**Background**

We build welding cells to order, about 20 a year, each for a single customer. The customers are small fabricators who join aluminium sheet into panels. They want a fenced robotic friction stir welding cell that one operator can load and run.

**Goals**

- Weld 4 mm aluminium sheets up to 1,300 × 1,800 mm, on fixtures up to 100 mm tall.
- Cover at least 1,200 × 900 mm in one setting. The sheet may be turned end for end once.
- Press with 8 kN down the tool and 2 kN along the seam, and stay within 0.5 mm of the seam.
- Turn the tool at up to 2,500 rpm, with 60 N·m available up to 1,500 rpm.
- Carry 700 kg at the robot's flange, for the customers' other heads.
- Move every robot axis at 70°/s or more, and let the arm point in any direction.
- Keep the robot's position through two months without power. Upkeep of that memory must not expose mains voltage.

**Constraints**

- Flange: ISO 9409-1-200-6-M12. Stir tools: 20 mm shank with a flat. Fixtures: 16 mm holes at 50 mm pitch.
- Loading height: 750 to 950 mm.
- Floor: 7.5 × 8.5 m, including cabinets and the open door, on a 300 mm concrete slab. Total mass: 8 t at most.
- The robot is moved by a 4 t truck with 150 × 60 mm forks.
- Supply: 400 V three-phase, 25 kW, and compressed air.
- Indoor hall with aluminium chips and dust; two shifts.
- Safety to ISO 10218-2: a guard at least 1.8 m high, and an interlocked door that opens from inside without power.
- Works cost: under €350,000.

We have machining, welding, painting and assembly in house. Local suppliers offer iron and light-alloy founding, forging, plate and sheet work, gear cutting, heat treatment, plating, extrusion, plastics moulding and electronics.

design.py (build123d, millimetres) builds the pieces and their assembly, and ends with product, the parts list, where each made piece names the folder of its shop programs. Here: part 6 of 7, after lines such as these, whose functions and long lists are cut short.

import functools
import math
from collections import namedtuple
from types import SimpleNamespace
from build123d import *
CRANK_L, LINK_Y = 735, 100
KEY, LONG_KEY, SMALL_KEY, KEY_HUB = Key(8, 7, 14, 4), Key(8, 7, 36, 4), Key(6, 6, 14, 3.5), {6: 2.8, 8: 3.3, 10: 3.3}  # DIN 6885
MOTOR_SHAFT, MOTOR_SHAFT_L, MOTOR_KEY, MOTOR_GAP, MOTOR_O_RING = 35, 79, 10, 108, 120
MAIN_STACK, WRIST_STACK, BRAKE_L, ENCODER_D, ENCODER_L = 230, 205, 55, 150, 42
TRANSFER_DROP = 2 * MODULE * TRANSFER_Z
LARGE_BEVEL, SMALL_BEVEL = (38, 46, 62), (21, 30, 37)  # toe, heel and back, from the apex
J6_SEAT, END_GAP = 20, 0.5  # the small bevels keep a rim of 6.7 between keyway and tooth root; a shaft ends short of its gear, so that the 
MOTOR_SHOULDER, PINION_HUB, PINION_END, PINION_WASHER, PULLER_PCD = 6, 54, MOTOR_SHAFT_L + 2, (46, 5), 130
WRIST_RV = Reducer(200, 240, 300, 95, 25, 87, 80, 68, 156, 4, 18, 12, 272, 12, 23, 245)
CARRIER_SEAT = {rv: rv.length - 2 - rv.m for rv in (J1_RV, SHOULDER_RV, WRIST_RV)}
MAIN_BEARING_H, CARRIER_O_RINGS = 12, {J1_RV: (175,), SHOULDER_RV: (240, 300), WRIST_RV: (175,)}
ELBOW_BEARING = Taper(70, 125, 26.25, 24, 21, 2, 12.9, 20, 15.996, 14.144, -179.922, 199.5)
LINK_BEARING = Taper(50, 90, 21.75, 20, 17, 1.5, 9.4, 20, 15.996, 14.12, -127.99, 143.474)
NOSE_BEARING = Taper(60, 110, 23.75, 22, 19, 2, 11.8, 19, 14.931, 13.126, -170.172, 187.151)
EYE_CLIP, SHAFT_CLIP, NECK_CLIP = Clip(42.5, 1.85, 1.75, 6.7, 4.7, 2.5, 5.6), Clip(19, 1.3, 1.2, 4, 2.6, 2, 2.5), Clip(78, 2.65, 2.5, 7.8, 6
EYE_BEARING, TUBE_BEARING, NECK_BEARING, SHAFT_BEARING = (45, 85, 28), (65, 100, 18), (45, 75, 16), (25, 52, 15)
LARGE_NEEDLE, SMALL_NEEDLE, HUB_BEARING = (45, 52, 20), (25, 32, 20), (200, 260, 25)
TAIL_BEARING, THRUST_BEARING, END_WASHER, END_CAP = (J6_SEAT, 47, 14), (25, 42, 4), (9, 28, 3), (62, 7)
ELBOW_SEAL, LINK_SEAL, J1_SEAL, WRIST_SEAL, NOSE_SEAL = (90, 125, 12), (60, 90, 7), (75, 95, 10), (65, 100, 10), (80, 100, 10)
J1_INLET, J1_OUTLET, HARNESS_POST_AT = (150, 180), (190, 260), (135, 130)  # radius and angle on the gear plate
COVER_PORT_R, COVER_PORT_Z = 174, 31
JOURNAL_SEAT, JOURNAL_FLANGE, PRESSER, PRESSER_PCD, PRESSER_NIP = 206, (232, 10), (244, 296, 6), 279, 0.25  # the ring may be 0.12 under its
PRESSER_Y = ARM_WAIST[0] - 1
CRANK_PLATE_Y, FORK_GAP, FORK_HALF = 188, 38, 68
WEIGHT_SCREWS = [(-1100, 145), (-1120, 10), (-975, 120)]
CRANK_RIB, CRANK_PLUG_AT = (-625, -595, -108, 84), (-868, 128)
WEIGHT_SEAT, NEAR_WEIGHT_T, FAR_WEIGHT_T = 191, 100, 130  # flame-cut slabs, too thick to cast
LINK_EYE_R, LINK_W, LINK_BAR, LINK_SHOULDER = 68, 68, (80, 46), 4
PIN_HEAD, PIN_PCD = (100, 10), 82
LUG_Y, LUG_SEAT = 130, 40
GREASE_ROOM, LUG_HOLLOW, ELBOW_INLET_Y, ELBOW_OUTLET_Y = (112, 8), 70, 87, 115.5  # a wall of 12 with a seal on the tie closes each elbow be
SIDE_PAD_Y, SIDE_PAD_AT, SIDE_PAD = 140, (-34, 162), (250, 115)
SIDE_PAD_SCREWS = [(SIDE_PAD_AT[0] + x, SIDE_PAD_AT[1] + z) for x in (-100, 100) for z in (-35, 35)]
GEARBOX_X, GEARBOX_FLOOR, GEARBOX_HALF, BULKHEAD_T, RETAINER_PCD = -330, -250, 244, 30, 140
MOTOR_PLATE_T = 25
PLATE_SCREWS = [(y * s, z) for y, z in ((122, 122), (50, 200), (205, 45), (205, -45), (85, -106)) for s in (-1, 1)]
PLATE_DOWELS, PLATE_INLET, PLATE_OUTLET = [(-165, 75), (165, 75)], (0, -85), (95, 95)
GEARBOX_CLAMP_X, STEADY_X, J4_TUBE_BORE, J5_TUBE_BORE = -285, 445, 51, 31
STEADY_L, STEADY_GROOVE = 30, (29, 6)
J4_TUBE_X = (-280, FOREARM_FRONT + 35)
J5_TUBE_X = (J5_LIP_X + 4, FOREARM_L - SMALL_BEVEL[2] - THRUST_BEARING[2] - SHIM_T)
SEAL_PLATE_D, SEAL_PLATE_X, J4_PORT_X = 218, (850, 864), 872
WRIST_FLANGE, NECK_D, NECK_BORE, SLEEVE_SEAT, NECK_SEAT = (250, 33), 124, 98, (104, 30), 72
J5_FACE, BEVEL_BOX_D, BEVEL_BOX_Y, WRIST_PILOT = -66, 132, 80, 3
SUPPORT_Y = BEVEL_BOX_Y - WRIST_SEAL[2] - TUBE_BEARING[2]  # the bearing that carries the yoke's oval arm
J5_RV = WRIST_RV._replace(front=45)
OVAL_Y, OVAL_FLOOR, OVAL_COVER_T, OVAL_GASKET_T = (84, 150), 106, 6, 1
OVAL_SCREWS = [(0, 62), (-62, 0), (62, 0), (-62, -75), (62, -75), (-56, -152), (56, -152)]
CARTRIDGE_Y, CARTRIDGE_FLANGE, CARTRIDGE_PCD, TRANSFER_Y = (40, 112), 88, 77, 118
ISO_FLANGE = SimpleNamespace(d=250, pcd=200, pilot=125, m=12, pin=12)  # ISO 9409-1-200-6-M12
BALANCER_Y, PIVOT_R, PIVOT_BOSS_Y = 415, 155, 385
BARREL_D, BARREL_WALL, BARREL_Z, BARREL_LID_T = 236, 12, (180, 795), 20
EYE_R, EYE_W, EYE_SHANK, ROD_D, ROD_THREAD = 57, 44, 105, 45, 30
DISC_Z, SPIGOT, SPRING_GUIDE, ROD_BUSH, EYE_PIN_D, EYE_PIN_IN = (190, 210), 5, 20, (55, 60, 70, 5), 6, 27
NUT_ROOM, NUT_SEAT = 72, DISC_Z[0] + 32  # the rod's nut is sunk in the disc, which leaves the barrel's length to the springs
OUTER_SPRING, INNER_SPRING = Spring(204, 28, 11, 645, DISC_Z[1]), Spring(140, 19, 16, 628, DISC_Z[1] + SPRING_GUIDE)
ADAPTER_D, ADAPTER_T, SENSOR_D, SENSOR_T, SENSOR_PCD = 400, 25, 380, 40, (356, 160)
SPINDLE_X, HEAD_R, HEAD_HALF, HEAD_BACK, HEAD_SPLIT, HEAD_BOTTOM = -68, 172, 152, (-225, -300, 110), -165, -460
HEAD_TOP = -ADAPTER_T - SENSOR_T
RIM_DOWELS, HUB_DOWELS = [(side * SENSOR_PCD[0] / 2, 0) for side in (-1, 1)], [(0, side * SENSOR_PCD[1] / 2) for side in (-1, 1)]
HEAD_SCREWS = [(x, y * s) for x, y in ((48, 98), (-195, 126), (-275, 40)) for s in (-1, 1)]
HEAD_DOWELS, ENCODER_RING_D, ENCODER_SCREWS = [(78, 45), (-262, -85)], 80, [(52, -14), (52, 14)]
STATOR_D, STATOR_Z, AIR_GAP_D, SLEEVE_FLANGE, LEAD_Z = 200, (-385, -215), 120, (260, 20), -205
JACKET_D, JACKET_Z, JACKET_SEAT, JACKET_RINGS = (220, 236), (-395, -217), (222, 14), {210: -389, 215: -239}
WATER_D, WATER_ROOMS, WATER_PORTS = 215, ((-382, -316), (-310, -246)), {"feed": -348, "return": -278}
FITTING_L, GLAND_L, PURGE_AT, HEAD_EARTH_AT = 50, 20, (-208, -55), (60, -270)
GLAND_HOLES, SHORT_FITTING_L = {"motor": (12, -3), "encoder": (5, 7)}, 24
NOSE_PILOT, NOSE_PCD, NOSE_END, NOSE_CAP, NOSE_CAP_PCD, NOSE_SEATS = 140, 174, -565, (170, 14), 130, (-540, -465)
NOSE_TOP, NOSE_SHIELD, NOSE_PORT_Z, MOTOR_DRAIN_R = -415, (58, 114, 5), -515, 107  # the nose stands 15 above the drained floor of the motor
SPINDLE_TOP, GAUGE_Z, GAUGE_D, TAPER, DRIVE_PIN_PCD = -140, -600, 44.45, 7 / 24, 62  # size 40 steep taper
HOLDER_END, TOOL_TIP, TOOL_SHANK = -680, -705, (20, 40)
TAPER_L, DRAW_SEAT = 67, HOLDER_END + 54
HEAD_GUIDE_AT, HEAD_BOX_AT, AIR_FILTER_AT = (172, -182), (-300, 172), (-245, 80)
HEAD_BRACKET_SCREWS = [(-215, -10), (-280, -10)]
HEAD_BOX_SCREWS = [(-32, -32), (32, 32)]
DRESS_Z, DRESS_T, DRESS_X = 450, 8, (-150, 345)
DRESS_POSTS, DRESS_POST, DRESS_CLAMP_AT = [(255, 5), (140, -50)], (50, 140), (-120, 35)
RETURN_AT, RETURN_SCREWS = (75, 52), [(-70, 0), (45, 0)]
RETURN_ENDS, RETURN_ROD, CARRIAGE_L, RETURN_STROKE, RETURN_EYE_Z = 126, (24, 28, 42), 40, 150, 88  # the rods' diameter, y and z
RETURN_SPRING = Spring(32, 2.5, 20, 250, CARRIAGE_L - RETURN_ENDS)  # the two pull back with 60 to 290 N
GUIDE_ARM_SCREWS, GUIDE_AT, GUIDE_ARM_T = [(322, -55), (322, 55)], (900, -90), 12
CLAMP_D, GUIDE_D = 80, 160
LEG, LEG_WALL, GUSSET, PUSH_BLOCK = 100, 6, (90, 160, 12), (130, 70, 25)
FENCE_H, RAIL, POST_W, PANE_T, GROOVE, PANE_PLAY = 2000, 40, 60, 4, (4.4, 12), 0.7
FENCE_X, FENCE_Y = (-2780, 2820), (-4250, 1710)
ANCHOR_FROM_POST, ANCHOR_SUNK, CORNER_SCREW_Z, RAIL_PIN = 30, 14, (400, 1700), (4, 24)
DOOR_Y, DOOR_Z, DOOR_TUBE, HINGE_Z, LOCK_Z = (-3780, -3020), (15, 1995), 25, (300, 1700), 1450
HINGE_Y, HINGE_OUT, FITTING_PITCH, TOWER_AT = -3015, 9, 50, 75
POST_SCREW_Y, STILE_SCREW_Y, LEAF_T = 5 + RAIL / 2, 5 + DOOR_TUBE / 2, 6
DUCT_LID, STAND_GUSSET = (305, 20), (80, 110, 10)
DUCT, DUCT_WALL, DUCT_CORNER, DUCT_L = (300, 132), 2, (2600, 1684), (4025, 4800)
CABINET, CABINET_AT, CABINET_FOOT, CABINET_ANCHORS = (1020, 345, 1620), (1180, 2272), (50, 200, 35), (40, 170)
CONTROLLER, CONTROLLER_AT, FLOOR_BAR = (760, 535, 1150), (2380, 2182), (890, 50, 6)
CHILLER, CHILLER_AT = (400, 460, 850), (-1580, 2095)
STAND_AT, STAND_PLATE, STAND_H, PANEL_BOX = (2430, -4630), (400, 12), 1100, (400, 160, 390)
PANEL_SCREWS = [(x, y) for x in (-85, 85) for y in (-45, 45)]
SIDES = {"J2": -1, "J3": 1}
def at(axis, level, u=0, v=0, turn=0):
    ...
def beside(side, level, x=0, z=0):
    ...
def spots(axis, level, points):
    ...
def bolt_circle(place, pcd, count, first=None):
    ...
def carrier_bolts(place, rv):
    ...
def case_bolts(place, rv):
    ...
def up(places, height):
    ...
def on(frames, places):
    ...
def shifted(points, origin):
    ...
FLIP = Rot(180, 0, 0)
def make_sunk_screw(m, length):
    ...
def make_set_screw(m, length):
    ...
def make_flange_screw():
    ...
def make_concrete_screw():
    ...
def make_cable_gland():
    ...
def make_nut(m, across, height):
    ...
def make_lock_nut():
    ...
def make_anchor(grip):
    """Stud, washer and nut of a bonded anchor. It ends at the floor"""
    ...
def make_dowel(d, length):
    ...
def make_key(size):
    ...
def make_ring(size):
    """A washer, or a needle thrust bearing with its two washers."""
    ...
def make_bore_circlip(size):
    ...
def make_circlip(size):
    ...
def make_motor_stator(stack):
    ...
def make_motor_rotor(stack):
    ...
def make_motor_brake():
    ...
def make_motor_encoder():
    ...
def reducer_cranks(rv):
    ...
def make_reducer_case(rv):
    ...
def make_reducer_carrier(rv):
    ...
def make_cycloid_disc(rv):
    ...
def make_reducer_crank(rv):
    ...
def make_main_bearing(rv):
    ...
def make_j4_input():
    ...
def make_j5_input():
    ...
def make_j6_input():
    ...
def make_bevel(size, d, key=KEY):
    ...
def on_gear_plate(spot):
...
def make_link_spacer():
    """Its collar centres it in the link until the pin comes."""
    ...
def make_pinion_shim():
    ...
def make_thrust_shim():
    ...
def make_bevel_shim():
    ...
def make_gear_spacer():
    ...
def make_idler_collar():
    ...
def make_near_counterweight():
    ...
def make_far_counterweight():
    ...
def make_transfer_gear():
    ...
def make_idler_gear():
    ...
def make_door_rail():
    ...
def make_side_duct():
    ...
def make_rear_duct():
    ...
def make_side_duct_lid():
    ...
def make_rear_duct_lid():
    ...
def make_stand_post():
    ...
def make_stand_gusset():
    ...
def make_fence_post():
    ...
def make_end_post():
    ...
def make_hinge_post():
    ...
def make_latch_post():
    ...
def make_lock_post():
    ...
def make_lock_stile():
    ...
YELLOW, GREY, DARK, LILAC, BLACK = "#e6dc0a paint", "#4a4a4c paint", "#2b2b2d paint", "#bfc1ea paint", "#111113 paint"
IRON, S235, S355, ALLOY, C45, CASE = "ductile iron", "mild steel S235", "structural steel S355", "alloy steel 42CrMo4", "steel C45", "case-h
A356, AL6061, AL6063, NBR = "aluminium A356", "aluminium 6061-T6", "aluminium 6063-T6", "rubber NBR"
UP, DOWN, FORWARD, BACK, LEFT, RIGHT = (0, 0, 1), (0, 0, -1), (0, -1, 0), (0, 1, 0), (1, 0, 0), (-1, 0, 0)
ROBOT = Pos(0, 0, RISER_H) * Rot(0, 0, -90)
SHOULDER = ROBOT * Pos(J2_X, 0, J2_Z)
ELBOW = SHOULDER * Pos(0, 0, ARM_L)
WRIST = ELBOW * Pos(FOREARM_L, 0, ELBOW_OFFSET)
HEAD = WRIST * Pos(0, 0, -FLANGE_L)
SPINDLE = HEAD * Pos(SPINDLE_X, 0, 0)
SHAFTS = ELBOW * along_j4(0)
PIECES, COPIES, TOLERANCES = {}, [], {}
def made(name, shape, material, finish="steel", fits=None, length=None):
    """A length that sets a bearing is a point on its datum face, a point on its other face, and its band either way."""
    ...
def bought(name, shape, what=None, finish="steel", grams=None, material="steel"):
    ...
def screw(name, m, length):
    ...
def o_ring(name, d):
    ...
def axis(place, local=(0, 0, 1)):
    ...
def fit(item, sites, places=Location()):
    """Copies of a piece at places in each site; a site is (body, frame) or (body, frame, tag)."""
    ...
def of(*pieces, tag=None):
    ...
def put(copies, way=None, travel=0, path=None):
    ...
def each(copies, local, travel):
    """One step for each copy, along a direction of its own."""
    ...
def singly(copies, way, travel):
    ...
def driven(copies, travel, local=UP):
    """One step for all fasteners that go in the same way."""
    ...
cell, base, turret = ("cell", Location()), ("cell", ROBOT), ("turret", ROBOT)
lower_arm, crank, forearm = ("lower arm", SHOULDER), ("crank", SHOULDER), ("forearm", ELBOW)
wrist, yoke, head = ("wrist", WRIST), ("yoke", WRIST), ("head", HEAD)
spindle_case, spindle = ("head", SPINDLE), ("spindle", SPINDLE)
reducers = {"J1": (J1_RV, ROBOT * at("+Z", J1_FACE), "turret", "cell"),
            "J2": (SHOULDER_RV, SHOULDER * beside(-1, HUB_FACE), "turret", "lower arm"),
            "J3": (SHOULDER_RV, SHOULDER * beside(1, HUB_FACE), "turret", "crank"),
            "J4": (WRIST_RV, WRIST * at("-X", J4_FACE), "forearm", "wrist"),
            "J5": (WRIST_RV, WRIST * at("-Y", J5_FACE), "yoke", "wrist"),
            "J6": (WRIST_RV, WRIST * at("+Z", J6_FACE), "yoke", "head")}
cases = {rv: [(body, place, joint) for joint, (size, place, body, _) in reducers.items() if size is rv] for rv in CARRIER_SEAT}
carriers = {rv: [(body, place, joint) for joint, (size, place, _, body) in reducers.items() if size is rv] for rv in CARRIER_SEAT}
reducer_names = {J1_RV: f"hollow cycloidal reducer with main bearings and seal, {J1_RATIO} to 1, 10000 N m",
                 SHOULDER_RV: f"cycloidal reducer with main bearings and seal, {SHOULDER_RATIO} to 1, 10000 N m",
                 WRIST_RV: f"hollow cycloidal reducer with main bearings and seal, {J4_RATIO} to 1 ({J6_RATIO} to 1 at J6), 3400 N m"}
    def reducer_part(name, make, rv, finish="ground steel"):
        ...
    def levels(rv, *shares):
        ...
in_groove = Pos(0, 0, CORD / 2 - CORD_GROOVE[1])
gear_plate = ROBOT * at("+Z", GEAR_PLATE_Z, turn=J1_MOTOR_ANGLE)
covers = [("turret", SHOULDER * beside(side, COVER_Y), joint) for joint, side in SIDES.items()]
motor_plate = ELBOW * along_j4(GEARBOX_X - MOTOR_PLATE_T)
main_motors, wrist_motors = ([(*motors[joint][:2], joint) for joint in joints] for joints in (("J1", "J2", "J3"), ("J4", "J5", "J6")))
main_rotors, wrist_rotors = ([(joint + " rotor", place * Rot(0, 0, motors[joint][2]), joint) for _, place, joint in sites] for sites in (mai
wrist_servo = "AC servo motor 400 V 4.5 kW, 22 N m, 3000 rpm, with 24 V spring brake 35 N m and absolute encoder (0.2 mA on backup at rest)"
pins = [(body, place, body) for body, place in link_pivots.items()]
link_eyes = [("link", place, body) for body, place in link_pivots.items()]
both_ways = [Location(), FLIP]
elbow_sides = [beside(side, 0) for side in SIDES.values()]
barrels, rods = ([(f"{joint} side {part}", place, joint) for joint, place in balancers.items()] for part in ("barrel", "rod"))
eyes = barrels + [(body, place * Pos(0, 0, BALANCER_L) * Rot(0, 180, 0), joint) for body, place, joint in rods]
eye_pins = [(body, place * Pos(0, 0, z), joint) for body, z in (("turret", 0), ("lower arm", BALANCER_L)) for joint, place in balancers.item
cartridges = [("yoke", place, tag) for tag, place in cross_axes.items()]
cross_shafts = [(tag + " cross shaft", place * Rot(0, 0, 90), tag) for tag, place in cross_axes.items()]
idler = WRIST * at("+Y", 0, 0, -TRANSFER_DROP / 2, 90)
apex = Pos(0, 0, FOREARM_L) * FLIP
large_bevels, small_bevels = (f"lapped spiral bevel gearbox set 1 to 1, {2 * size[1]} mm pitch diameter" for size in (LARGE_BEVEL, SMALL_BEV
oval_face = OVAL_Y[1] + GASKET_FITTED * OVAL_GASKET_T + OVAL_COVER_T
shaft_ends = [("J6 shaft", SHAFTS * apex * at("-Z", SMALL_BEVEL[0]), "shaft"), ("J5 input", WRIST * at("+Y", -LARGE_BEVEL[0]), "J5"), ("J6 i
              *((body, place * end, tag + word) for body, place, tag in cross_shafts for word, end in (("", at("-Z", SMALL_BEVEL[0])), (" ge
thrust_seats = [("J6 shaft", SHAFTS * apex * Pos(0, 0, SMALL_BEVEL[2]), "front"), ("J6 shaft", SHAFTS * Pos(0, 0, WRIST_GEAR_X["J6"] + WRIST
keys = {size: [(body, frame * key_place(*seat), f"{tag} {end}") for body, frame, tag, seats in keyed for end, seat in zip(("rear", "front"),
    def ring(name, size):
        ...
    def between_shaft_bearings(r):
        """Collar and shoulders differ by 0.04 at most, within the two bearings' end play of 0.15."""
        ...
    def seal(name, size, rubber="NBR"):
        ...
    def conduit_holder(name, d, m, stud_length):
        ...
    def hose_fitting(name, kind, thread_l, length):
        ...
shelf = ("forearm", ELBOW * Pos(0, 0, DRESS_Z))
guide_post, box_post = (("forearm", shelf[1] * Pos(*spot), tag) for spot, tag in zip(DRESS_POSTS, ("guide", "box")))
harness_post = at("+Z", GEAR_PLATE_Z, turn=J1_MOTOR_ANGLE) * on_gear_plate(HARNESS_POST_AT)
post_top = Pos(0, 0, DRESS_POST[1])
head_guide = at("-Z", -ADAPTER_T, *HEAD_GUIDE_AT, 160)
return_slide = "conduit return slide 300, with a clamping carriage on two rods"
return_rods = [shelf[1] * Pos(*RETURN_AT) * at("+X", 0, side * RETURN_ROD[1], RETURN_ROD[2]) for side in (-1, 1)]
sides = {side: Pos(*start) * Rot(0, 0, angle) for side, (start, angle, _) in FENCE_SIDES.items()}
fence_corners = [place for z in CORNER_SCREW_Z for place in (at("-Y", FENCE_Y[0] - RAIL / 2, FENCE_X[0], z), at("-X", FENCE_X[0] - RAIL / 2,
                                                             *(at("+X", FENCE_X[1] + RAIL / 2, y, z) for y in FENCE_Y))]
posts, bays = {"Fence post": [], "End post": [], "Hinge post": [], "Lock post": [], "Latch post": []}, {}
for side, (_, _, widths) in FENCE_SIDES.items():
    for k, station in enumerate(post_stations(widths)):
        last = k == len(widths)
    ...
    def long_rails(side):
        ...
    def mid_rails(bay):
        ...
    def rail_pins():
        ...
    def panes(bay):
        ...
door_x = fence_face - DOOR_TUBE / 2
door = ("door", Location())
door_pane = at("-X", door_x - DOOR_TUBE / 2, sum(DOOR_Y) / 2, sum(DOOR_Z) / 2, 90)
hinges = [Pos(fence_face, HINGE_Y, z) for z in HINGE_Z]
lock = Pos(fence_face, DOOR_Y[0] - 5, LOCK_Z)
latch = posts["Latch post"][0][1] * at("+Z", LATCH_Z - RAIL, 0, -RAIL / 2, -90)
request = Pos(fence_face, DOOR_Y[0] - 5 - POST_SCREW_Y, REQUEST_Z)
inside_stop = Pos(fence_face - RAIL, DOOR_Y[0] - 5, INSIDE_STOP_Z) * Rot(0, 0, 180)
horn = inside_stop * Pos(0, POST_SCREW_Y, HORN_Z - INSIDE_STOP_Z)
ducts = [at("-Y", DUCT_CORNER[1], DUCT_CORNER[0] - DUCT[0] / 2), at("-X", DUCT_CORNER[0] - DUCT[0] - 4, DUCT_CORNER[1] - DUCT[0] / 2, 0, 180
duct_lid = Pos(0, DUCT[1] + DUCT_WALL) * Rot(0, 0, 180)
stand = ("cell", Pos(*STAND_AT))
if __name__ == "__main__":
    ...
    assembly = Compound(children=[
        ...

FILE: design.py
        *fit(ring("Elbow bearing inner ring", ELBOW_BEARING), [("lower arm", ELBOW * place, k) for k, place in enumerate(elbow_sides)], Pos(0, 0, LUG_Y - LUG_SEAT)),  # Elbow bearing inner ring
        *fit(ring("Elbow bearing outer ring", ELBOW_BEARING), [("forearm", ELBOW * place, k) for k, place in enumerate(elbow_sides)], Pos(0, 0, LUG_Y - LUG_SEAT)),  # Elbow bearing outer ring

        *fit(made("Elbow shim", make_elbow_shim(), C45), ("lower arm", ELBOW), up(elbow_sides, LUG_Y - LUG_SEAT + ELBOW_BEARING.width)),  # Elbow shim
        *fit(seal("Elbow seal", ELBOW_SEAL), forearm, on(elbow_sides, at("-Z", LUG_Y))),  # Elbow seal
        *fit(made("Crank", make_crank(), IRON, YELLOW), crank),  # Crank
        *fit(screw("Crank plug screw, thread lock", 20, 30), crank, at("+Y", CRANK_PLATE_Y, *CRANK_PLUG_AT)),  # Crank plug screw, thread lock
        *fit(made("Crank journal", make_crank_journal(), C45), crank, at("+Y", 0)),  # Crank journal
        *fit(ring("Hub bearing inner ring", HUB_BEARING), crank, at("+Y", PRESSER_Y - HUB_BEARING[2])),  # Hub bearing inner ring
        *fit(ring("Hub bearing outer ring", HUB_BEARING), lower_arm, at("+Y", PRESSER_Y - HUB_BEARING[2])),  # Hub bearing outer ring
        *fit(made("Presser flange", make_presser(), S355, "blackened steel"), lower_arm, at("+Y", PRESSER_Y)),  # Presser flange
        *fit(bought("Presser screw, thread lock", make_sunk_screw(6, 16)), lower_arm, bolt_circle(at("+Y", PRESSER_Y + PRESSER[2]), PRESSER_PCD, 12)),  # Presser screw, thread lock
        *fit(made("Near counterweight", make_near_counterweight(), S235, YELLOW), crank, at("-Y", WEIGHT_SEAT + NEAR_WEIGHT_T)),  # Near counterweight
        *fit(made("Far counterweight", make_far_counterweight(), S235, YELLOW), crank, [at("-Y", LINK_Y - FORK_HALF - k * FAR_WEIGHT_T) for k in range(2)]),  # Far counterweight
        *fit(screw("Near weight screw, thread lock", 20, 140), crank, spots("+Y", WEIGHT_SEAT + NEAR_WEIGHT_T, WEIGHT_SCREWS)),  # Near weight screw, thread lock
        *fit(screw("Far weight screw, thread lock", 20, 300), crank, spots("-Y", LINK_Y - FORK_HALF - 2 * FAR_WEIGHT_T, WEIGHT_SCREWS)),  # Far weight screw, thread lock
        *fit(made("Link", make_link(), IRON, YELLOW), ("link", SHOULDER), Pos(-CRANK_L, LINK_Y)),  # Link
        *fit(ring("Link bearing inner ring", LINK_BEARING), pins, up(both_ways, LINK_SHOULDER)),  # Link bearing inner ring
        *fit(ring("Link bearing outer ring", LINK_BEARING), link_eyes, up(both_ways, LINK_SHOULDER)),  # Link bearing outer ring
        *fit(made("Link spacer", make_link_spacer(), C45), pins, Pos(0, 0, -link_spacer_length() / 2)),  # Link spacer
        *fit(seal("Link seal", LINK_SEAL), link_eyes, on(both_ways, at("-Z", LINK_W / 2))),  # Link seal
        *fit(made("Link pin", make_link_pin(), ALLOY, "blackened steel"), pins),  # Link pin
        *fit(screw("Link pin screw, thread lock", 8, 25), pins, bolt_circle(Pos(0, 0, FORK_HALF + PIN_HEAD[1]), PIN_PCD, 4)),  # Link pin screw, thread lock
        *fit(made("Link pin cap", make_pin_cap(), ALLOY, "blackened steel", {LINK_BEARING.bore: "H8"}), pins),  # Link pin cap
        *fit(screw("Preload screw, thread lock", 16, 40), pins, at("-Z", -FORK_HALF)),  # Preload screw, thread lock

        *fit(made("Balancer pin", make_balancer_pin(), ALLOY, "blackened steel"), ("turret", SHOULDER), [beside(side, 0, 0, PIVOT_R) for side in SIDES.values()]),  # Balancer pin
        *fit(made("Pivot cap", make_pivot_cap(), AL6061, YELLOW), ("turret", SHOULDER), [beside(side, 0, 0, -PIVOT_R) for side in SIDES.values()]),  # Pivot cap
        *fit(made("Balancer eye", make_balancer_eye(), IRON, YELLOW), eyes),  # Balancer eye
        *fit(bought("Eye lock pin", make_spring_pin(), "slotted spring pin ISO 8752 6 x 40", "blackened steel", material="spring steel"), eyes, at("+Y", 0, 0, EYE_SHANK - EYE_PIN_IN)),  # Eye lock pin
        *fit(ring("Eye bearing inner ring", EYE_BEARING), eye_pins, at("+Y", -EYE_BEARING[2] / 2)),  # Eye bearing inner ring
        *fit(ring("Eye bearing outer ring", EYE_BEARING), eyes, at("+Y", -EYE_BEARING[2] / 2)),  # Eye bearing outer ring
        *fit(bought("Eye circlip", make_circlip(EYE_CLIP), "shaft circlip DIN 471 45 x 1.75, groove 42.5 x 1.85", "blackened steel", material="spring steel"), eye_pins, at("+Y", EYE_BEARING[2] / 2)),  # Eye circlip
        *fit(made("Balancer bottom", make_balancer_bottom(), S355, YELLOW), barrels),  # Balancer bottom
        *fit(made("Balancer barrel", make_barrel(), S355, YELLOW), barrels),  # Balancer barrel
        *fit(made("Balancer lid", make_barrel_lid(), S355, YELLOW, {ROD_BUSH[0]: "JS6"}), barrels),  # Balancer lid
        *fit(screw("Balancer lid screw, thread lock", 6, 35), barrels, barrel_screws(BARREL_Z[1] + BARREL_LID_T)),  # Balancer lid screw, thread lock
        *fit(bought("Rod bush", make_rod_bush(), "flanged bronze bush with graphite plugs 45 x 55 x 60", "bronze", material="phosphor bronze"), barrels),  # Rod bush
        *fit(made("Balancer rod", make_balancer_rod(), C45, "chrome"), rods),  # Balancer rod
        *fit(made("Spring disc", make_spring_disc(), C45), rods),  # Spring disc
        *fit(bought("Rod nut", make_nut(ROD_THREAD, 46, 24), "self-locking hexagon nut M30 x 2"), rods, at("-Z", NUT_SEAT)),  # Rod nut
        *fit(made("Balancer spring", make_spring(OUTER_SPRING), "spring steel", "blackened steel"), barrels, Pos(0, 0, OUTER_SPRING.seat)),  # Balancer spring
        *fit(made("Inner balancer spring", make_spring(INNER_SPRING), "spring steel", "blackened steel"), barrels, Pos(0, 0, INNER_SPRING.seat)),  # Inner balancer spring

        *fit(made("Forearm", make_forearm(), A356, YELLOW), forearm),  # Forearm
        *fit(screw("Neck pad screw, thread lock", 10, 16), forearm, neck_pad_seats()),  # Neck pad screw, thread lock
        *fit(made("Motor plate", make_motor_plate(), S355, YELLOW), ("forearm", motor_plate)),  # Motor plate
        *fit(screw("Motor plate screw", 8, 35), ("forearm", motor_plate), spots("-Z", 9, PLATE_SCREWS)),  # Motor plate screw
        *fit(bought("Locating dowel", make_dowel(10, 30)), ("forearm", motor_plate, "plate"), spots("-Z", MOTOR_PLATE_T + 16, PLATE_DOWELS)),  # Locating dowel
        *fit(bought("Wrist motor stator", make_motor_stator(WRIST_STACK), wrist_servo, BLACK, 17000), wrist_motors),  # Wrist motor stator
        *fit(bought("Wrist motor rotor", make_motor_rotor(WRIST_STACK), wrist_servo, grams=7000), wrist_rotors),  # Wrist motor rotor
        *fit(bought("Wrist motor brake", make_motor_brake(), wrist_servo, BLACK, 6000), wrist_motors, Pos(0, 0, -WRIST_STACK)),  # Wrist motor brake
        *fit(bought("Wrist motor encoder", make_motor_encoder(), wrist_servo, "#c4141c plastic", 600, "PA6-GF30"), wrist_motors, Pos(0, 0, -WRIST_STACK - BRAKE_L)),  # Wrist motor encoder
        *fit(made("J4 pinion", make_wrist_pinion("J4"), CASE, fits={MOTOR_SHAFT: "JS6"}), wrist_rotors[0]),  # J4 pinion
        *fit(made("J5 pinion", make_wrist_pinion("J5"), CASE, fits={MOTOR_SHAFT: "JS6"}), wrist_rotors[1]),  # J5 pinion
        *fit(made("J6 pinion", make_wrist_pinion("J6"), CASE, fits={MOTOR_SHAFT: "JS6"}), wrist_rotors[2]),  # J6 pinion
        *fit(made("Pinion washer", make_pinion_washer(), S355), wrist_rotors, Pos(0, 0, PINION_END)),  # Pinion washer
        *fit(screw("Wrist pinion screw, thread lock", 8, 25), wrist_rotors, Pos(0, 0, PINION_END + PINION_WASHER[1])),  # Wrist pinion screw, thread lock
        *fit(made("J4 tube", make_j4_tube(), C45), ("J4 tube", SHAFTS)),  # J4 tube
        *fit(made("J5 tube", make_j5_tube(), C45, fits={LARGE_NEEDLE[0]: "h6"}), ("J5 tube", SHAFTS)),  # J5 tube
        *fit(made("J6 shaft", make_j6_shaft(), C45, fits={SMALL_NEEDLE[0]: "h6"}), ("J6 shaft", SHAFTS)),  # J6 shaft
        *fit(made("Steady bush", make_steady_bush(), "sintered bronze", "bronze"), ("J5 tube", SHAFTS), Pos(0, 0, STEADY_X)),  # Steady bush
        *fit(bought("Steady set screw, thread lock", make_set_screw(5, 8)), ("J5 tube", SHAFTS), at("+X", STEADY_GROOVE[0] / 2 + 8, 0, STEADY_X)),  # Steady set screw, thread lock
        *fit(made("J4 gear", make_j4_gear(), CASE), ("J4 tube", SHAFTS)),  # J4 gear
        *fit(made("J5 gear", make_j5_gear(), CASE), ("J5 tube", SHAFTS)),  # J5 gear
        *fit(made("J6 gear", make_j6_gear(), CASE), ("J6 shaft", SHAFTS)),  # J6 gear
        *fit(bought("Parallel key", make_key(KEY), "parallel key 8 x 7 x 14 with round ends, of key steel DIN 6880"), keys[KEY]),  # Parallel key
        *fit(bought("Long key", make_key(LONG_KEY), "parallel key DIN 6885 A 8 x 7 x 36"), keys[LONG_KEY]),  # Long key
        *fit(bought("Small key", make_key(SMALL_KEY), "parallel key DIN 6885 A 6 x 6 x 14"), keys[SMALL_KEY]),  # Small key
        *fit(bought("End washer", make_ring(END_WASHER), "washer DIN 440 9 x 28 x 3"), shaft_ends),  # End washer
        *fit(screw("End screw, thread lock", 8, 16), shaft_ends, Pos(0, 0, END_WASHER[2])),  # End screw, thread lock
        *fit(bought("Thrust bearing", make_ring(THRUST_BEARING), "needle thrust bearing AXK2542 with two AS washers, 25 x 42 x 4", "ground steel", material="bearing steel 100Cr6"), thrust_seats),  # Thrust bearing
        *fit(made("Thrust shim", make_thrust_shim(), C45), thrust_seats, Pos(0, 0, THRUST_BEARING[2])),  # Thrust shim
        *fit(ring("Tail bearing inner ring", TAIL_BEARING), ("J6 shaft", SHAFTS), at("-Z", GEARBOX_X)),  # Tail bearing inner ring
        *fit(ring("Tail bearing outer ring", TAIL_BEARING), ("forearm", SHAFTS), at("-Z", GEARBOX_X)),  # Tail bearing outer ring
        *fit(bought("Tail circlip", make_circlip(SHAFT_CLIP), "shaft circlip DIN 471 20 x 1.2, groove 19 x 1.3", "blackened steel", material="spring steel"),
             ("J6 shaft", SHAFTS), at("-Z", GEARBOX_X - TAIL_BEARING[2])),  # Tail circlip
        *fit(made("J4 seal plate", make_seal_plate(), AL6061, "aluminium", {WRIST_SEAL[1]: "H8"}), ("forearm", SHAFTS)),  # J4 seal plate
        *fit(ring("Tube bearing inner ring", TUBE_BEARING), [("J4 tube", SHAFTS * Pos(0, 0, GEARBOX_FLOOR), "J4"), ("yoke", WRIST * at("+Y", SUPPORT_Y), "J5")]),  # Tube bearing inner ring
        *fit(ring("Tube bearing outer ring", TUBE_BEARING), [("forearm", SHAFTS * Pos(0, 0, GEARBOX_FLOOR), "J4"), ("wrist", WRIST * at("+Y", SUPPORT_Y), "J5")]),  # Tube bearing outer ring
        *fit(made("Bearing retainer", make_retainer(), S235), forearm, along_j4(GEARBOX_FLOOR, "-")),  # Bearing retainer
        *fit(screw("Retainer screw, thread lock", 12, 35), forearm, bolt_circle(along_j4(GEARBOX_FLOOR - 6, "-"), RETAINER_PCD, 6)),  # Retainer screw, thread lock
        *fit(ring("Large needle bearing inner cage", LARGE_NEEDLE), ("J5 tube", SHAFTS), Pos(0, 0, J4_TUBE_X[0])),  # Large needle bearing inner cage
        *fit(ring("Large needle bearing outer cup", LARGE_NEEDLE), ("J4 tube", SHAFTS), Pos(0, 0, J4_TUBE_X[0])),  # Large needle bearing outer cup
        *fit(ring("Small needle bearing inner cage", SMALL_NEEDLE), [("J6 shaft", SHAFTS * at("-Z", J5_TUBE_X[1]), "J6"), ("yoke", idler * Pos(0, 0, TRANSFER_Y), "idler")]),  # Small needle bearing inner cage
        *fit(ring("Small needle bearing outer cup", SMALL_NEEDLE), [("J5 tube", SHAFTS * at("-Z", J5_TUBE_X[1]), "J6"), ("idler", idler * Pos(0, 0, TRANSFER_Y), "idler")]),  # Small needle bearing outer cup
        *fit(ring("Shaft bearing inner ring", SHAFT_BEARING),
             [(body, place * Pos(0, 0, z), tag) for body, place, tag in cross_shafts for z in (CARTRIDGE_Y[0], CARTRIDGE_Y[1] - SHAFT_BEARING[2])]),  # Shaft bearing inner ring
        *fit(ring("Shaft bearing outer ring", SHAFT_BEARING),
             [(body, place * Pos(0, 0, z), tag) for body, place, tag in cartridges for z in (CARTRIDGE_Y[0], CARTRIDGE_Y[1] - SHAFT_BEARING[2])]),  # Shaft bearing outer ring
        *fit(ring("Neck bearing inner ring", NECK_BEARING), [("J5 tube", SHAFTS * apex * Pos(0, 0, NECK_SEAT), "J5"), ("spindle", SPINDLE * Pos(0, 0, HEAD_SPLIT), "spindle")]),  # Neck bearing inner ring
        *fit(ring("Neck bearing outer ring", NECK_BEARING), [("wrist", SHAFTS * apex * Pos(0, 0, NECK_SEAT), "J5"), ("head", SPINDLE * Pos(0, 0, HEAD_SPLIT), "spindle")]),  # Neck bearing outer ring

        *fit(reducer_part("Wrist reducer case", make_reducer_case, WRIST_RV, BLACK), cases[WRIST_RV][::2]),  # Wrist reducer case
        *fit(bought("J5 reducer case", make_reducer_case(J5_RV), reducer_names[WRIST_RV], YELLOW), cases[WRIST_RV][1]),  # J5 reducer case
        *fit(reducer_part("Wrist main bearing", make_main_bearing, WRIST_RV), cases[WRIST_RV], levels(WRIST_RV, 0.12, 0.62)),  # Wrist main bearing
        *fit(reducer_part("Wrist reducer carrier", make_reducer_carrier, WRIST_RV), carriers[WRIST_RV]),  # Wrist reducer carrier
        *fit(reducer_part("Wrist cycloid disc", make_cycloid_disc, WRIST_RV), carriers[WRIST_RV], levels(WRIST_RV, 0.29, 0.47)),  # Wrist cycloid disc
        *fit(reducer_part("Wrist reducer crank", make_reducer_crank, WRIST_RV), carriers[WRIST_RV], reducer_cranks(WRIST_RV)),  # Wrist reducer crank
        *fit(bought("J4 input sleeve", make_j4_input(), reducer_names[WRIST_RV]), ("J4 tube", reducers["J4"][1], "J4")),  # J4 input sleeve
        *fit(bought("J5 input shaft", make_j5_input(), reducer_names[WRIST_RV]), ("J5 input", reducers["J5"][1], "J5")),  # J5 input shaft
        *fit(bought("J6 input shaft", make_j6_input(), reducer_names[WRIST_RV]), ("J6 input", reducers["J6"][1], "J6")),  # J6 input shaft
        *fit(screw("Wrist carrier screw, thread lock", 12, 100), carriers[WRIST_RV], carrier_bolts(Pos(0, 0, CARRIER_SEAT[WRIST_RV]), WRIST_RV)),  # Wrist carrier screw, thread lock
        *fit(o_ring("Wrist case O-ring", WRIST_RV.o_ring), cases[WRIST_RV], Pos(0, 0, WRIST_RV.back) * in_groove),  # Wrist case O-ring
        *fit(o_ring("Wrist carrier O-ring", *CARRIER_O_RINGS[WRIST_RV]), carriers[WRIST_RV], FLIP * in_groove),  # Wrist carrier O-ring
        *fit(screw("J4 case screw", 12, 90), cases[WRIST_RV][0], case_bolts(at("-Z", WRIST_RV.front), WRIST_RV)),  # J4 case screw
        *fit(screw("J5 case screw", 12, 90), cases[WRIST_RV][1], case_bolts(at("+Z", WRIST_RV.back + 18), WRIST_RV)),  # J5 case screw
        *fit(screw("J6 case screw", 12, 80), cases[WRIST_RV][2], case_bolts(at("-Z", WRIST_RV.front), WRIST_RV)),  # J6 case screw
        *fit(made("Wrist housing", make_wrist_housing(), IRON, YELLOW), wrist),  # Wrist housing
        *fit(made("Neck sleeve", make_neck_sleeve(), C45), wrist, at("+X", 0)),  # Neck sleeve
        *fit(bought("Neck circlip", make_bore_circlip(NECK_CLIP), "bore circlip DIN 472 75 x 2.5, groove 78 x 2.65", "blackened steel", material="spring steel"), wrist, at("+X", -NECK_SEAT)),  # Neck circlip
        *fit(seal("Wrist seal", WRIST_SEAL), [("wrist", WRIST * at("-Y", BEVEL_BOX_Y), "J5"), ("forearm", SHAFTS * Pos(0, 0, SEAL_PLATE_X[1] - WRIST_SEAL[2]), "J4")]),  # Wrist seal
        *fit(made("Pinion shim", make_pinion_shim(), C45), ("J5 tube", SHAFTS), apex * Pos(0, 0, LARGE_BEVEL[2])),  # Pinion shim
        *fit(bought("J5 bevel pinion", make_bevel(LARGE_BEVEL, NECK_BEARING[0]), large_bevels), ("J5 tube", SHAFTS), apex),  # J5 bevel pinion
        *fit(bought("J5 bevel wheel", make_bevel(LARGE_BEVEL, SHAFT_BEARING[0]), large_bevels), ("J5 input", WRIST), at("-Y", 0)),  # J5 bevel wheel
        *fit(bought("J6 bevel gear", make_bevel(SMALL_BEVEL, J6_SEAT, SMALL_KEY), small_bevels),
             [("J6 shaft", SHAFTS * apex, "shaft"), *cross_shafts, ("J6 input", WRIST * at("-Z", -TRANSFER_DROP), "J6")]),  # J6 bevel gear
        *fit(made("Wrist yoke", make_yoke(), IRON, YELLOW), yoke),  # Wrist yoke
        *fit(made("J5 cover", make_j5_cover(), AL6061, YELLOW, {WRIST_RV.body: "H8"}), cases[WRIST_RV][1], Pos(0, 0, WRIST_RV.back)),  # J5 cover
        *fit(made("Bearing cartridge", make_cartridge(), C45, length=between_shaft_bearings(SHAFT_BEARING[1] / 2 - 1)), cartridges),  # Bearing cartridge
        *fit(screw("Cartridge screw, thread lock", 5, 16), cartridges, bolt_circle(Pos(0, 0, CARTRIDGE_Y[1]), CARTRIDGE_PCD, 4)),  # Cartridge screw, thread lock
        *fit(made("Cross shaft", make_cross_shaft(), ALLOY, length=between_shaft_bearings(SHAFT_BEARING[0] / 2 + 1)), cross_shafts),  # Cross shaft
        *fit(made("Bevel shim", make_bevel_shim(), C45), cross_shafts, Pos(0, 0, SMALL_BEVEL[2])),  # Bevel shim
        *fit(made("Gear spacer", make_gear_spacer(), C45), cross_shafts, Pos(0, 0, CARTRIDGE_Y[1])),  # Gear spacer
        *fit(made("Transfer gear", make_transfer_gear(), CASE), cross_shafts, Pos(0, 0, TRANSFER_Y)),  # Transfer gear
        *fit(made("Idler gear", make_idler_gear(), CASE), ("idler", idler), Pos(0, 0, TRANSFER_Y)),  # Idler gear
        *fit(made("Idler pin", make_idler_pin(), CASE, fits={SMALL_NEEDLE[0]: "h6"}), ("yoke", idler)),  # Idler pin
        *fit(made("Idler collar", make_idler_collar(), "phosphor bronze", "bronze"), ("yoke", idler), Pos(0, 0, OVAL_FLOOR)),  # Idler collar
        *fit(made("Oval gasket", make_oval_gasket(), NBR, "black rubber"), yoke, at("-Y", OVAL_Y[1] + OVAL_GASKET_T)),  # Oval gasket
        *fit(made("Oval cover", make_oval_cover(), S235, YELLOW), yoke, at("-Y", oval_face)),  # Oval cover
        *fit(bought("Oval cover screw, thread lock", make_sunk_screw(6, 16)), yoke, spots("+Y", oval_face, OVAL_SCREWS)),  # Oval cover screw, thread lock
        *fit(made("Tool flange", make_tool_flange(), C45, "blackened steel", {ISO_FLANGE.pilot: "H7", WRIST_RV.carrier: "JS7"}), head),  # Tool flange
        *fit(bought("Grease nipple", make_grease_nipple(), "grease nipple DIN 71412 A, M10", "zinc steel"),
             [("turret", gear_plate * on_gear_plate(J1_INLET), "J1"), *((body, place * Pos(-COVER_PORT_R, 0, COVER_PORT_Z), joint) for body, place, joint in covers),
              ("forearm", motor_plate * at("-Z", 0, *PLATE_INLET), "gearbox"), ("forearm", ELBOW * j4_ports()[0], "J4"), ("yoke", reducers["J5"][1] * Pos(0, 0, WRIST_RV.back + 34), "J5"),
              ("yoke", idler * Pos(0, 0, oval_face), "J6"), ("head", SPINDLE * nose_ports()[0], "nose"),
              *(("forearm", ELBOW * port, "elbow") for port in elbow_ports(ELBOW_INLET_Y))]),  # Grease nipple
        *fit(bought("Grease outlet plug, thread lock", make_set_screw(10, 10)),
             [("turret", gear_plate * on_gear_plate(J1_OUTLET), "J1"), *((body, place * Pos(COVER_PORT_R, 0, COVER_PORT_Z), joint) for body, place, joint in covers),
              ("forearm", motor_plate * at("-Z", 0, *PLATE_OUTLET), "gearbox"), ("forearm", ELBOW * j4_ports()[1], "J4"),
              ("wrist", WRIST * at("+X", BEVEL_BOX_D / 2), "J5"), ("yoke", WRIST * yoke_outlet(), "J6"), ("head", SPINDLE * nose_ports()[1], "nose"),
              *(("forearm", ELBOW * port, "elbow") for port in elbow_ports(ELBOW_OUTLET_Y))]),  # Grease outlet plug, thread lock

        *fit(made("Head adapter", make_adapter(), S355, "zinc steel"), head, Pos(0, 0, -ADAPTER_T)),  # Head adapter
        *fit(made("Centring ring", make_centring_ring(), C45), head),  # Centring ring
        *fit(bought("Flange dowel", make_dowel(ISO_FLANGE.pin, 30)), head, at("-Z", 12, ISO_FLANGE.pcd / 2)),  # Flange dowel
        *fit(screw("Adapter screw, thread lock", ISO_FLANGE.m, 40), head, flange_bolts(-ADAPTER_T)),  # Adapter screw, thread lock
        *fit(bought("Force sensor", make_force_sensor(), "six-axis force sensor 20 kN, 24 V", "#8d8fa3 paint", 14000), head, Pos(0, 0, HEAD_TOP)),  # Force sensor
        *fit(screw("Sensor rim screw", 8, 40), head, bolt_circle(Location(), SENSOR_PCD[0], 20)),  # Sensor rim screw
        *fit(screw("Sensor hub screw", 12, 45), head, bolt_circle(Pos(0, 0, HEAD_TOP + 20), SENSOR_PCD[1], 6, 0)),  # Sensor hub screw
        *fit(bought("Sensor dowel", make_dowel(10, 30)), [("head", HEAD * place, tag) for tag, places in
                                                          (("rim", spots("-Z", 18 - ADAPTER_T, RIM_DOWELS)), ("hub", spots("+Z", HEAD_TOP - 18, HUB_DOWELS))) for place in places]),  # Sensor dowel
        *fit(made("Head cap", make_head_cap(), A356, LILAC), head),  # Head cap
        *fit(screw("Head cap screw", 12, 110), head, spots("+Z", HEAD_TOP - 14, HEAD_SCREWS)),  # Head cap screw
        *fit(bought("Locating dowel", make_dowel(10, 30)), ("head", HEAD, "head"), spots("+Z", HEAD_SPLIT - 16, HEAD_DOWELS)),  # Locating dowel
        *fit(made("Head housing", make_head_housing(), A356, DARK), head),  # Head housing
        *fit(made("Stator sleeve", make_stator_sleeve(), AL6061, "aluminium", {STATOR_D: "JS6"}), spindle_case),  # Stator sleeve
        *fit(o_ring("Lower jacket O-ring", 210), spindle_case, Pos(0, 0, JACKET_RINGS[210])),  # Lower jacket O-ring
        *fit(o_ring("Upper jacket O-ring", 215), spindle_case, Pos(0, 0, JACKET_RINGS[215])),  # Upper jacket O-ring
        *fit(made("Cooling jacket", make_cooling_jacket(), AL6061, "aluminium", {JACKET_SEAT[0]: "JS6", JACKET_D[0]: "H8", WATER_D: "H8"}), spindle_case),  # Cooling jacket
        *fit(hose_fitting("Water fitting", "extended fitting", 8, FITTING_L), spindle_case, water_ports()),  # Water fitting
        *fit(hose_fitting("Air fitting", "fitting", 14, SHORT_FITTING_L), head, Pos(*PURGE_AT, HEAD_TOP)),  # Air fitting
        *fit(bought("Head cable gland", make_cable_gland(), "cable gland M32 x 1.5 with a two-hole seal", "nickel", material="brass"), head, on_head_back(0, LEAD_Z)),  # Head cable gland
        *fit(bought("Spindle stator", make_spindle_stator(), "frameless spindle motor 200 x 170, 400 V 15 kW, 70 N m", "copper", 22000), spindle_case),  # Spindle stator
        *fit(bought("Spindle rotor", make_spindle_rotor(), "frameless spindle motor 200 x 170, 400 V 15 kW, 70 N m", grams=9000), spindle),  # Spindle rotor
        *fit(bought("Spindle encoder ring", make_encoder_ring(), "magnetic encoder ring 80 x 50", grams=260), spindle),  # Spindle encoder ring
        *fit(bought("Spindle encoder head", make_encoder_head(), "magnetic encoder read head 5 V", "black plastic", 40, "PA6-GF30"), spindle_case),  # Spindle encoder head
        *fit(screw("Encoder screw, thread lock", 4, 25), spindle_case, spots("-Z", HEAD_SPLIT - 16, ENCODER_SCREWS)),  # Encoder screw, thread lock
        *fit(made("Spindle nose", make_spindle_nose(), C45, "blackened steel", {NOSE_SHIELD[1]: "JS7"}), spindle_case),  # Spindle nose
        *fit(made("Nose shield", make_nose_shield(), AL6061, "aluminium"), spindle_case),  # Nose shield
        *fit(screw("Nose screw", 12, 45), spindle_case, bolt_circle(at("-Z", HEAD_BOTTOM - 20), NOSE_PCD, 8)),  # Nose screw
        *fit(ring("Nose bearing inner ring", NOSE_BEARING), spindle, [at("-Z", NOSE_SEATS[0]), at("+Z", NOSE_SEATS[1])]),  # Nose bearing inner ring
        *fit(ring("Nose bearing outer ring", NOSE_BEARING), spindle_case, [at("-Z", NOSE_SEATS[0]), at("+Z", NOSE_SEATS[1])]),  # Nose bearing outer ring

        *fit(made("Nose cap", make_nose_cap(), C45, "blackened steel", {NOSE_SEAL[1]: "H8"}), spindle_case),  # Nose cap
        *fit(seal("Nose seal", NOSE_SEAL, "FKM"), spindle_case, Pos(0, 0, NOSE_END - NOSE_SEAL[2] - 1)),  # Nose seal
        *fit(screw("Nose cap screw, thread lock", 8, 25), spindle_case, bolt_circle(at("-Z", NOSE_END - NOSE_CAP[1]), NOSE_CAP_PCD, 6)),  # Nose cap screw, thread lock
        *fit(made("Spindle shaft", make_spindle_shaft(), ALLOY), spindle),  # Spindle shaft
        *fit(bought("Spindle lock nut", make_lock_nut(), "self-locking bearing nut KM12, M60 x 2"), spindle, Pos(0, 0, NOSE_SEATS[1] + NOSE_BEARING[2])),  # Spindle lock nut
        *fit(bought("Drive pin", make_dowel(8, 28)), spindle, bolt_circle(at("-Z", GAUGE_Z + 12), DRIVE_PIN_PCD, 2)),  # Drive pin
        *fit(made("Tool holder", make_tool_holder(), ALLOY, "blackened steel", {TOOL_SHANK[0]: "H6"}), spindle),  # Tool holder
        *fit(screw("Draw screw, thread lock", 10, 110), spindle, at("-Z", DRAW_SEAT)),  # Draw screw, thread lock
        *fit(bought("Stir tool", make_stir_tool(), "friction stir welding tool for 4 mm aluminium, shoulder 16, shank 20 with flat, H13 tempered at 590 C to 48 HRC", "blackened steel",
                    material="hot-work tool steel H13"), spindle),  # Stir tool
        *fit(bought("Tool set screw, thread lock", make_set_screw(10, 16)), spindle, at("+X", 24, 0, HOLDER_END + 22)),  # Tool set screw, thread lock
        *fit(made("Head bracket", make_head_bracket(), AL6061, LILAC), head, Pos(0, 0, HEAD_TOP)),  # Head bracket
        *fit(screw("Enclosure screw, thread lock", 8, 25), ("head", HEAD, "head"), spots("+Z", HEAD_TOP + 10, HEAD_BRACKET_SCREWS + shifted(HEAD_BOX_SCREWS, HEAD_BOX_AT))),  # Enclosure screw, thread lock
        *fit(bought("Head terminal box", make_head_box(), "aluminium terminal enclosure 100 x 100 x 390 with cable glands, IP66", LILAC, 2800, "aluminium"), head, Pos(*HEAD_BOX_AT, HEAD_TOP)),  # Head terminal box
        *fit(bought("Head air unit", make_air_filter(), "sealing air filter and regulator 0.2 bar, stud M8", LILAC, 900, "aluminium"), head, Pos(*AIR_FILTER_AT, HEAD_TOP + 10)),  # Head air unit
        *fit(conduit_holder("Conduit guide", GUIDE_D, 12, 14), ("head", HEAD, "head"), head_guide),  # Conduit guide

        *fit(made("Dress bracket", make_dress_bracket(), S235, DARK), forearm),  # Dress bracket
        *fit(screw("Side pad screw, thread lock", 12, 30), forearm, spots("-Y", -SIDE_PAD_Y - DRESS_T, SIDE_PAD_SCREWS) + spots("+Y", SIDE_PAD_Y, SIDE_PAD_SCREWS)),  # Side pad screw, thread lock
        *fit(made("Dress post", make_dress_post(), AL6061, "aluminium"), [guide_post, box_post, ("turret", ROBOT * harness_post, "turret")]),  # Dress post
        *fit(bought("Harness post stud, thread lock", make_set_screw(12, 30)), turret, harness_post * Pos(0, 0, 16)),  # Harness post stud, thread lock
        *fit(conduit_holder("Harness clamp", CLAMP_D, 12, 18), [("turret", ROBOT * harness_post * post_top, "turret"), ("forearm", ELBOW * gearbox_clamp_seat(), "forearm"),
                                                                *(("lower arm", SHOULDER * seat, "lower arm") for seat in arm_clamp_seats())]),  # Harness clamp
        *fit(screw("Dress post screw, thread lock", 12, 30), shelf, spots("-Z", -DRESS_T, DRESS_POSTS)),  # Dress post screw, thread lock
        *fit(conduit_holder("Conduit guide", GUIDE_D, 12, 14), [("forearm", guide_post[1] * post_top, "guide"), ("forearm", shelf[1] * Pos(*GUIDE_AT, GUIDE_ARM_T), "forearm")]),  # Conduit guide
        *fit(bought("Forearm terminal box", make_forearm_box(), "terminal enclosure 150 x 160 x 130 with cable glands, stud M12", "#b4b8b2 paint", 1500, "aluminium"), box_post, post_top),  # Forearm terminal box
        *fit(conduit_holder("Conduit clamp", CLAMP_D, 8, 8), (*shelf, "forearm"), Pos(*DRESS_CLAMP_AT)),  # Conduit clamp
        *fit(bought("Conduit return unit", make_return_unit(), return_slide, "aluminium", 2200, "aluminium"), shelf, Pos(*RETURN_AT)),  # Conduit return unit
        *fit(bought("Return carriage", make_return_carriage(), return_slide, "aluminium", 400, "aluminium"), ("carriage", shelf[1]), Pos(*RETURN_AT)),  # Return carriage
        *fit(made("Return spring", make_spring(RETURN_SPRING, RETURN_ENDS), "stainless steel 304"), ("forearm", Location()), up(return_rods, RETURN_SPRING.seat)),  # Return spring
        *fit(made("Guide arm", make_guide_arm(), S355, DARK), shelf),  # Guide arm
        *fit(screw("Dress screw, thread lock", 8, 20), shelf, spots("+Z", GUIDE_ARM_T, GUIDE_ARM_SCREWS) + spots("+Z", 10, shifted(RETURN_SCREWS, RETURN_AT))),  # Dress screw, thread lock

        *long_rails("Front"),  # Front rail
        *long_rails("Left"),  # Left rail
        *long_rails("Back"),  # Back rail
        *long_rails("Right"),  # Right rail
        *long_rails("Corner"),  # Corner rail
        *fit(made("Fence post", make_fence_post(), AL6063, BLACK), posts["Fence post"]),  # Fence post
        *fit(made("End post", make_end_post(), AL6063, BLACK), posts["End post"]),  # End post
        *fit(made("Hinge post", make_hinge_post(), AL6063, BLACK), posts["Hinge post"]),  # Hinge post
        *fit(made("Lock post", make_lock_post(), AL6063, BLACK), posts["Lock post"]),  # Lock post
        *fit(made("Latch post", make_latch_post(), AL6063, BLACK), posts["Latch post"]),  # Latch post
        *fit(bought("Post screw", make_sunk_screw(12, 70)), [site for sites in posts.values() for site in sites], [at("-Z", -RAIL), at("+Z", FENCE_H - RAIL)]),  # Post screw
        *fit(screw("Fence corner screw", 8, 55), cell, fence_corners),  # Fence corner screw
        *fit(bought("Fence anchor", make_concrete_screw(), "countersunk concrete screw 12 x 140", "zinc steel"),
             [("cell", place * Pos(station, 0, RAIL - ANCHOR_SUNK), side) for side, place in sides.items() for station in anchor_stations(side)]),  # Fence anchor
        *mid_rails(1165),  # Mid rail 1165
        *mid_rails(940),  # Mid rail 940
        *mid_rails(820),  # Mid rail 820
        *mid_rails(775),  # Mid rail 775
        *mid_rails(660),  # Mid rail 660
        *mid_rails(480),  # Mid rail 480
        *mid_rails(400),  # Mid rail 400
        *mid_rails(45),  # Mid rail 45
        *fit(bought("Rail pin", make_dowel(*RAIL_PIN)), rail_pins()),  # Rail pin
        *panes(1165),  # Pane 1165
        *panes(940),  # Pane 940
        *panes(820),  # Pane 820
        *panes(775),  # Pane 775
        *panes(660),  # Pane 660
        *panes(480),  # Pane 480
        *panes(400),  # Pane 400
        *panes(45),  # Pane 45
        *fit(made("Door header", make_door_header(), S355, BLACK), cell, Pos(FENCE_X[1], 0, FENCE_H)),  # Door header
        *fit(bought("Header screw", make_sunk_screw(8, 25)), cell, on(Pos(FENCE_X[1], 0, FENCE_H), header_screws())),  # Header screw
        *fit(made("Door hinge stile", make_door_stile(HINGE_Z), S235, BLACK), door, Pos(door_x, DOOR_Y[1] - DOOR_TUBE / 2, DOOR_Z[0])),  # Door hinge stile
        *fit(made("Door lock stile", make_lock_stile(), S235, BLACK), door, Pos(door_x, DOOR_Y[0] + DOOR_TUBE / 2, DOOR_Z[0])),  # Door lock stile
        *fit(made("Door rail", make_door_rail(), S235, BLACK), door,
             [at("+Y", DOOR_Y[0] + DOOR_TUBE, door_x, z) for z in (DOOR_Z[0] + DOOR_TUBE / 2, sum(DOOR_Z) / 2, DOOR_Z[1] - DOOR_TUBE / 2)]),  # Door rail
        *fit(made("Door pane", make_door_pane(), "PC", "clear"), door, door_pane),  # Door pane
        *fit(bought("Door pane screw", make_flange_screw(), "flanged button head screw M6 x 12", "blackened steel"), door, on(door_pane, door_pane_screws())),  # Door pane screw
        *fit(bought("Hinge post leaf", make_hinge_leaf(True), "guard door hinge 80 with a stop at 90 degrees", BLACK), cell, hinges),  # Hinge post leaf
        *fit(bought("Hinge door leaf", make_hinge_leaf(False), "guard door hinge 80 with a stop at 90 degrees", BLACK), door, hinges),  # Hinge door leaf
        *fit(bought("Guard lock", make_guard_lock(), "two-channel guard lock 24 V with handle module", BLACK, 1200), cell, lock),  # Guard lock
        *fit(bought("Door handle", make_door_handle(), "two-channel guard lock 24 V with handle module", BLACK, 800), door, lock),  # Door handle
        *fit(bought("Escape release", make_escape_release(), "inside escape lever for the guard lock's handle module, square 8", BLACK, 450), door, lock),  # Escape release
        *fit(bought("Request box", make_request_box(), "push button module 24 V for the guard lock: emergency stop, request and reset", "#111113 plastic", 300, "PC"), cell, request),  # Request box
        *fit(bought("Inside stop box", make_inside_stop(), "emergency stop box 24 V, two channels", "#5a5a60 plastic", 700, "PC"), cell, inside_stop),  # Inside stop box
        *fit(bought("Start horn", make_horn(), "start warning sounder 24 V", "#8d8d92 plastic", 150, "PC"), cell, horn),  # Start horn
        *fit(bought("Fence latch", make_fence_latch(), "guard latch with a bow handle", BLACK, 900), cell, latch),  # Fence latch
        *fit(screw("Post fitting screw", 6, 20), cell, on(hinges + [inside_stop], fitting_screws(POST_SCREW_Y, LEAF_T)) + on(lock, fitting_screws(-POST_SCREW_Y, LEAF_T))
             + on([latch, request, horn], fitting_screws(0, LEAF_T))),  # Post fitting screw
        *fit(screw("Door fitting screw", 6, 16), door, on(hinges, fitting_screws(-STILE_SCREW_Y, LEAF_T)) + on(lock, fitting_screws(STILE_SCREW_Y, LEAF_T) + escape_screws())),  # Door fitting screw
        *fit(bought("Signal tower", make_signal_tower(), "three-colour signal tower 24 V on a pole", "#5a4a44 plastic", 600, "PC"), ("cell", sides["Corner"]), Pos(TOWER_AT, 0, FENCE_H)),  # Signal tower

        *fit(made("Side duct", make_side_duct(), S235, LILAC), cell, ducts[0]),  # Side duct
        *fit(made("Rear duct", make_rear_duct(), S235, LILAC), cell, ducts[1]),  # Rear duct
        *fit(made("Side duct lid", make_side_duct_lid(), S235, LILAC), cell, ducts[0] * duct_lid),  # Side duct lid
        *fit(made("Rear duct lid", make_rear_duct_lid(), S235, LILAC), cell, ducts[1] * duct_lid),  # Rear duct lid
        *fit(made("Duct end", make_duct_end(), S235, LILAC), cell, [ducts[0] * Pos(0, 0, -DUCT_WALL), ducts[0] * Pos(0, 0, DUCT_L[0]), ducts[1] * Pos(0, 0, DUCT_L[1])]),  # Duct end
        *fit(bought("Process cabinet", make_process_cabinet(), "process cabinet 400 V: isolator, circuit breakers, spindle drive, logic controller, safety relays, 24 V supply", "#e2e2e2 paint", 160000), cell, Pos(*CABINET_AT)),  # Process cabinet
        *fit(bought("Cabinet anchor", make_anchor(CABINET_FOOT[2]), "bonded anchor M20 x 180 with filling washer and nut", "blackened steel"), ("cell", Pos(*CABINET_AT)), cabinet_anchors()),  # Cabinet anchor
        *fit(bought("Robot controller", make_controller(), "robot controller cabinet 400 V: main breaker, six-axis amplifier with a settable limit on its draw, two-channel stop board, safe zones to performance level d", "#9c9c9c paint", 180000), cell, Pos(*CONTROLLER_AT)),  # Robot controller
        *fit(bought("Controller anchor", make_anchor(FLOOR_BAR[2]), "bonded anchor M20 x 150 with filling washer and nut", "blackened steel"), ("cell", Pos(*CONTROLLER_AT)), controller_anchors()),  # Controller anchor
        *fit(bought("Chiller", make_chiller(), "recirculating chiller 400 V 2 kW", "#b0b0b0 paint", 60000), cell, Pos(*CHILLER_AT)),  # Chiller
        *fit(made("Stand plate", make_stand_plate(), S235, LILAC), stand),  # Stand plate
        *fit(bought("Stand anchor", make_anchor(STAND_PLATE[1]), "bonded anchor M20 x 160 with filling washer and nut", "blackened steel"), stand, stand_anchors()),  # Stand anchor
        *fit(made("Stand post", make_stand_post(), S235, LILAC), stand, Pos(0, 0, STAND_PLATE[1])),  # Stand post
        *fit(made("Stand gusset", make_stand_gusset(), S235, LILAC), stand, [Rot(0, 0, 90 * k) * at("-Y", STAND_GUSSET[2] / 2, LEG / 2, STAND_PLATE[1]) for k in range(4)]),  # Stand gusset
        *fit(made("Stand head plate", make_stand_head(), S235, LILAC), stand, Pos(0, 0, STAND_H - 10)),  # Stand head plate
        *fit(bought("Operator panel", make_operator_panel(), "touch panel 15 inch 24 V in a steel enclosure", LILAC, 9000), stand, Pos(0, 0, STAND_H)),  # Operator panel
        *fit(screw("Enclosure screw, thread lock", 8, 25), (*stand, "stand"), spots("-Z", STAND_H - 10, PANEL_SCREWS)),  # Enclosure screw, thread lock
        *fit(bought("Stop button", make_stop_button(), "emergency stop button 22 mm, two channels", "red plastic", 70, "PA6"), stand, at("-X", -PANEL_BOX[0] / 2, 0, STAND_H + 200)),  # Stop button
    ])

    for name in ("Eye circlip", "Tail circlip", "Neck circlip", "Pinion circlip"):
        PIECES[name]["flexible"] = True
    bodies = {}
    for copy in COPIES:
        bodies.setdefault(copy.body, []).append(copy.name)

    def unit(word, tag):
        return [copy for copy in COPIES if copy.tag == tag and word in PIECES[copy.piece].get("bought", "")]

    def bearing(name, tag=None):
        rings = [copy for copy in COPIES if copy.piece.startswith(name + " bearing") and tag in (None, copy.tag)]
        return [list(pair) for pair in zip(*([copy for copy in rings if word in copy.piece] for word in ("inner", "outer")))]

    def bearings_in(name, travel, tag=None):
        return [step for pair in bearing(name, tag) for step in put(pair, axis(pair[0].place), travel)]

    def key_in(tag, then=None):
        key = of("Parallel key", "Long key", "Small key", tag=tag)
        lift = [5 * v for v in axis(key[0].place)]
        return put(key, path=[lift, then]) if then else each(key, UP, 60)

    def end_screw_in(tag):
        return driven(of("End washer", tag=tag), 30) + driven(of("End screw", tag=tag), 40)

    def feet(tag, leg):
        return singly(of(leg), DOWN, 300) + singly(of("Shoe", tag=tag), DOWN, 60) + each(of("Gusset", tag=tag), LEFT, 150)
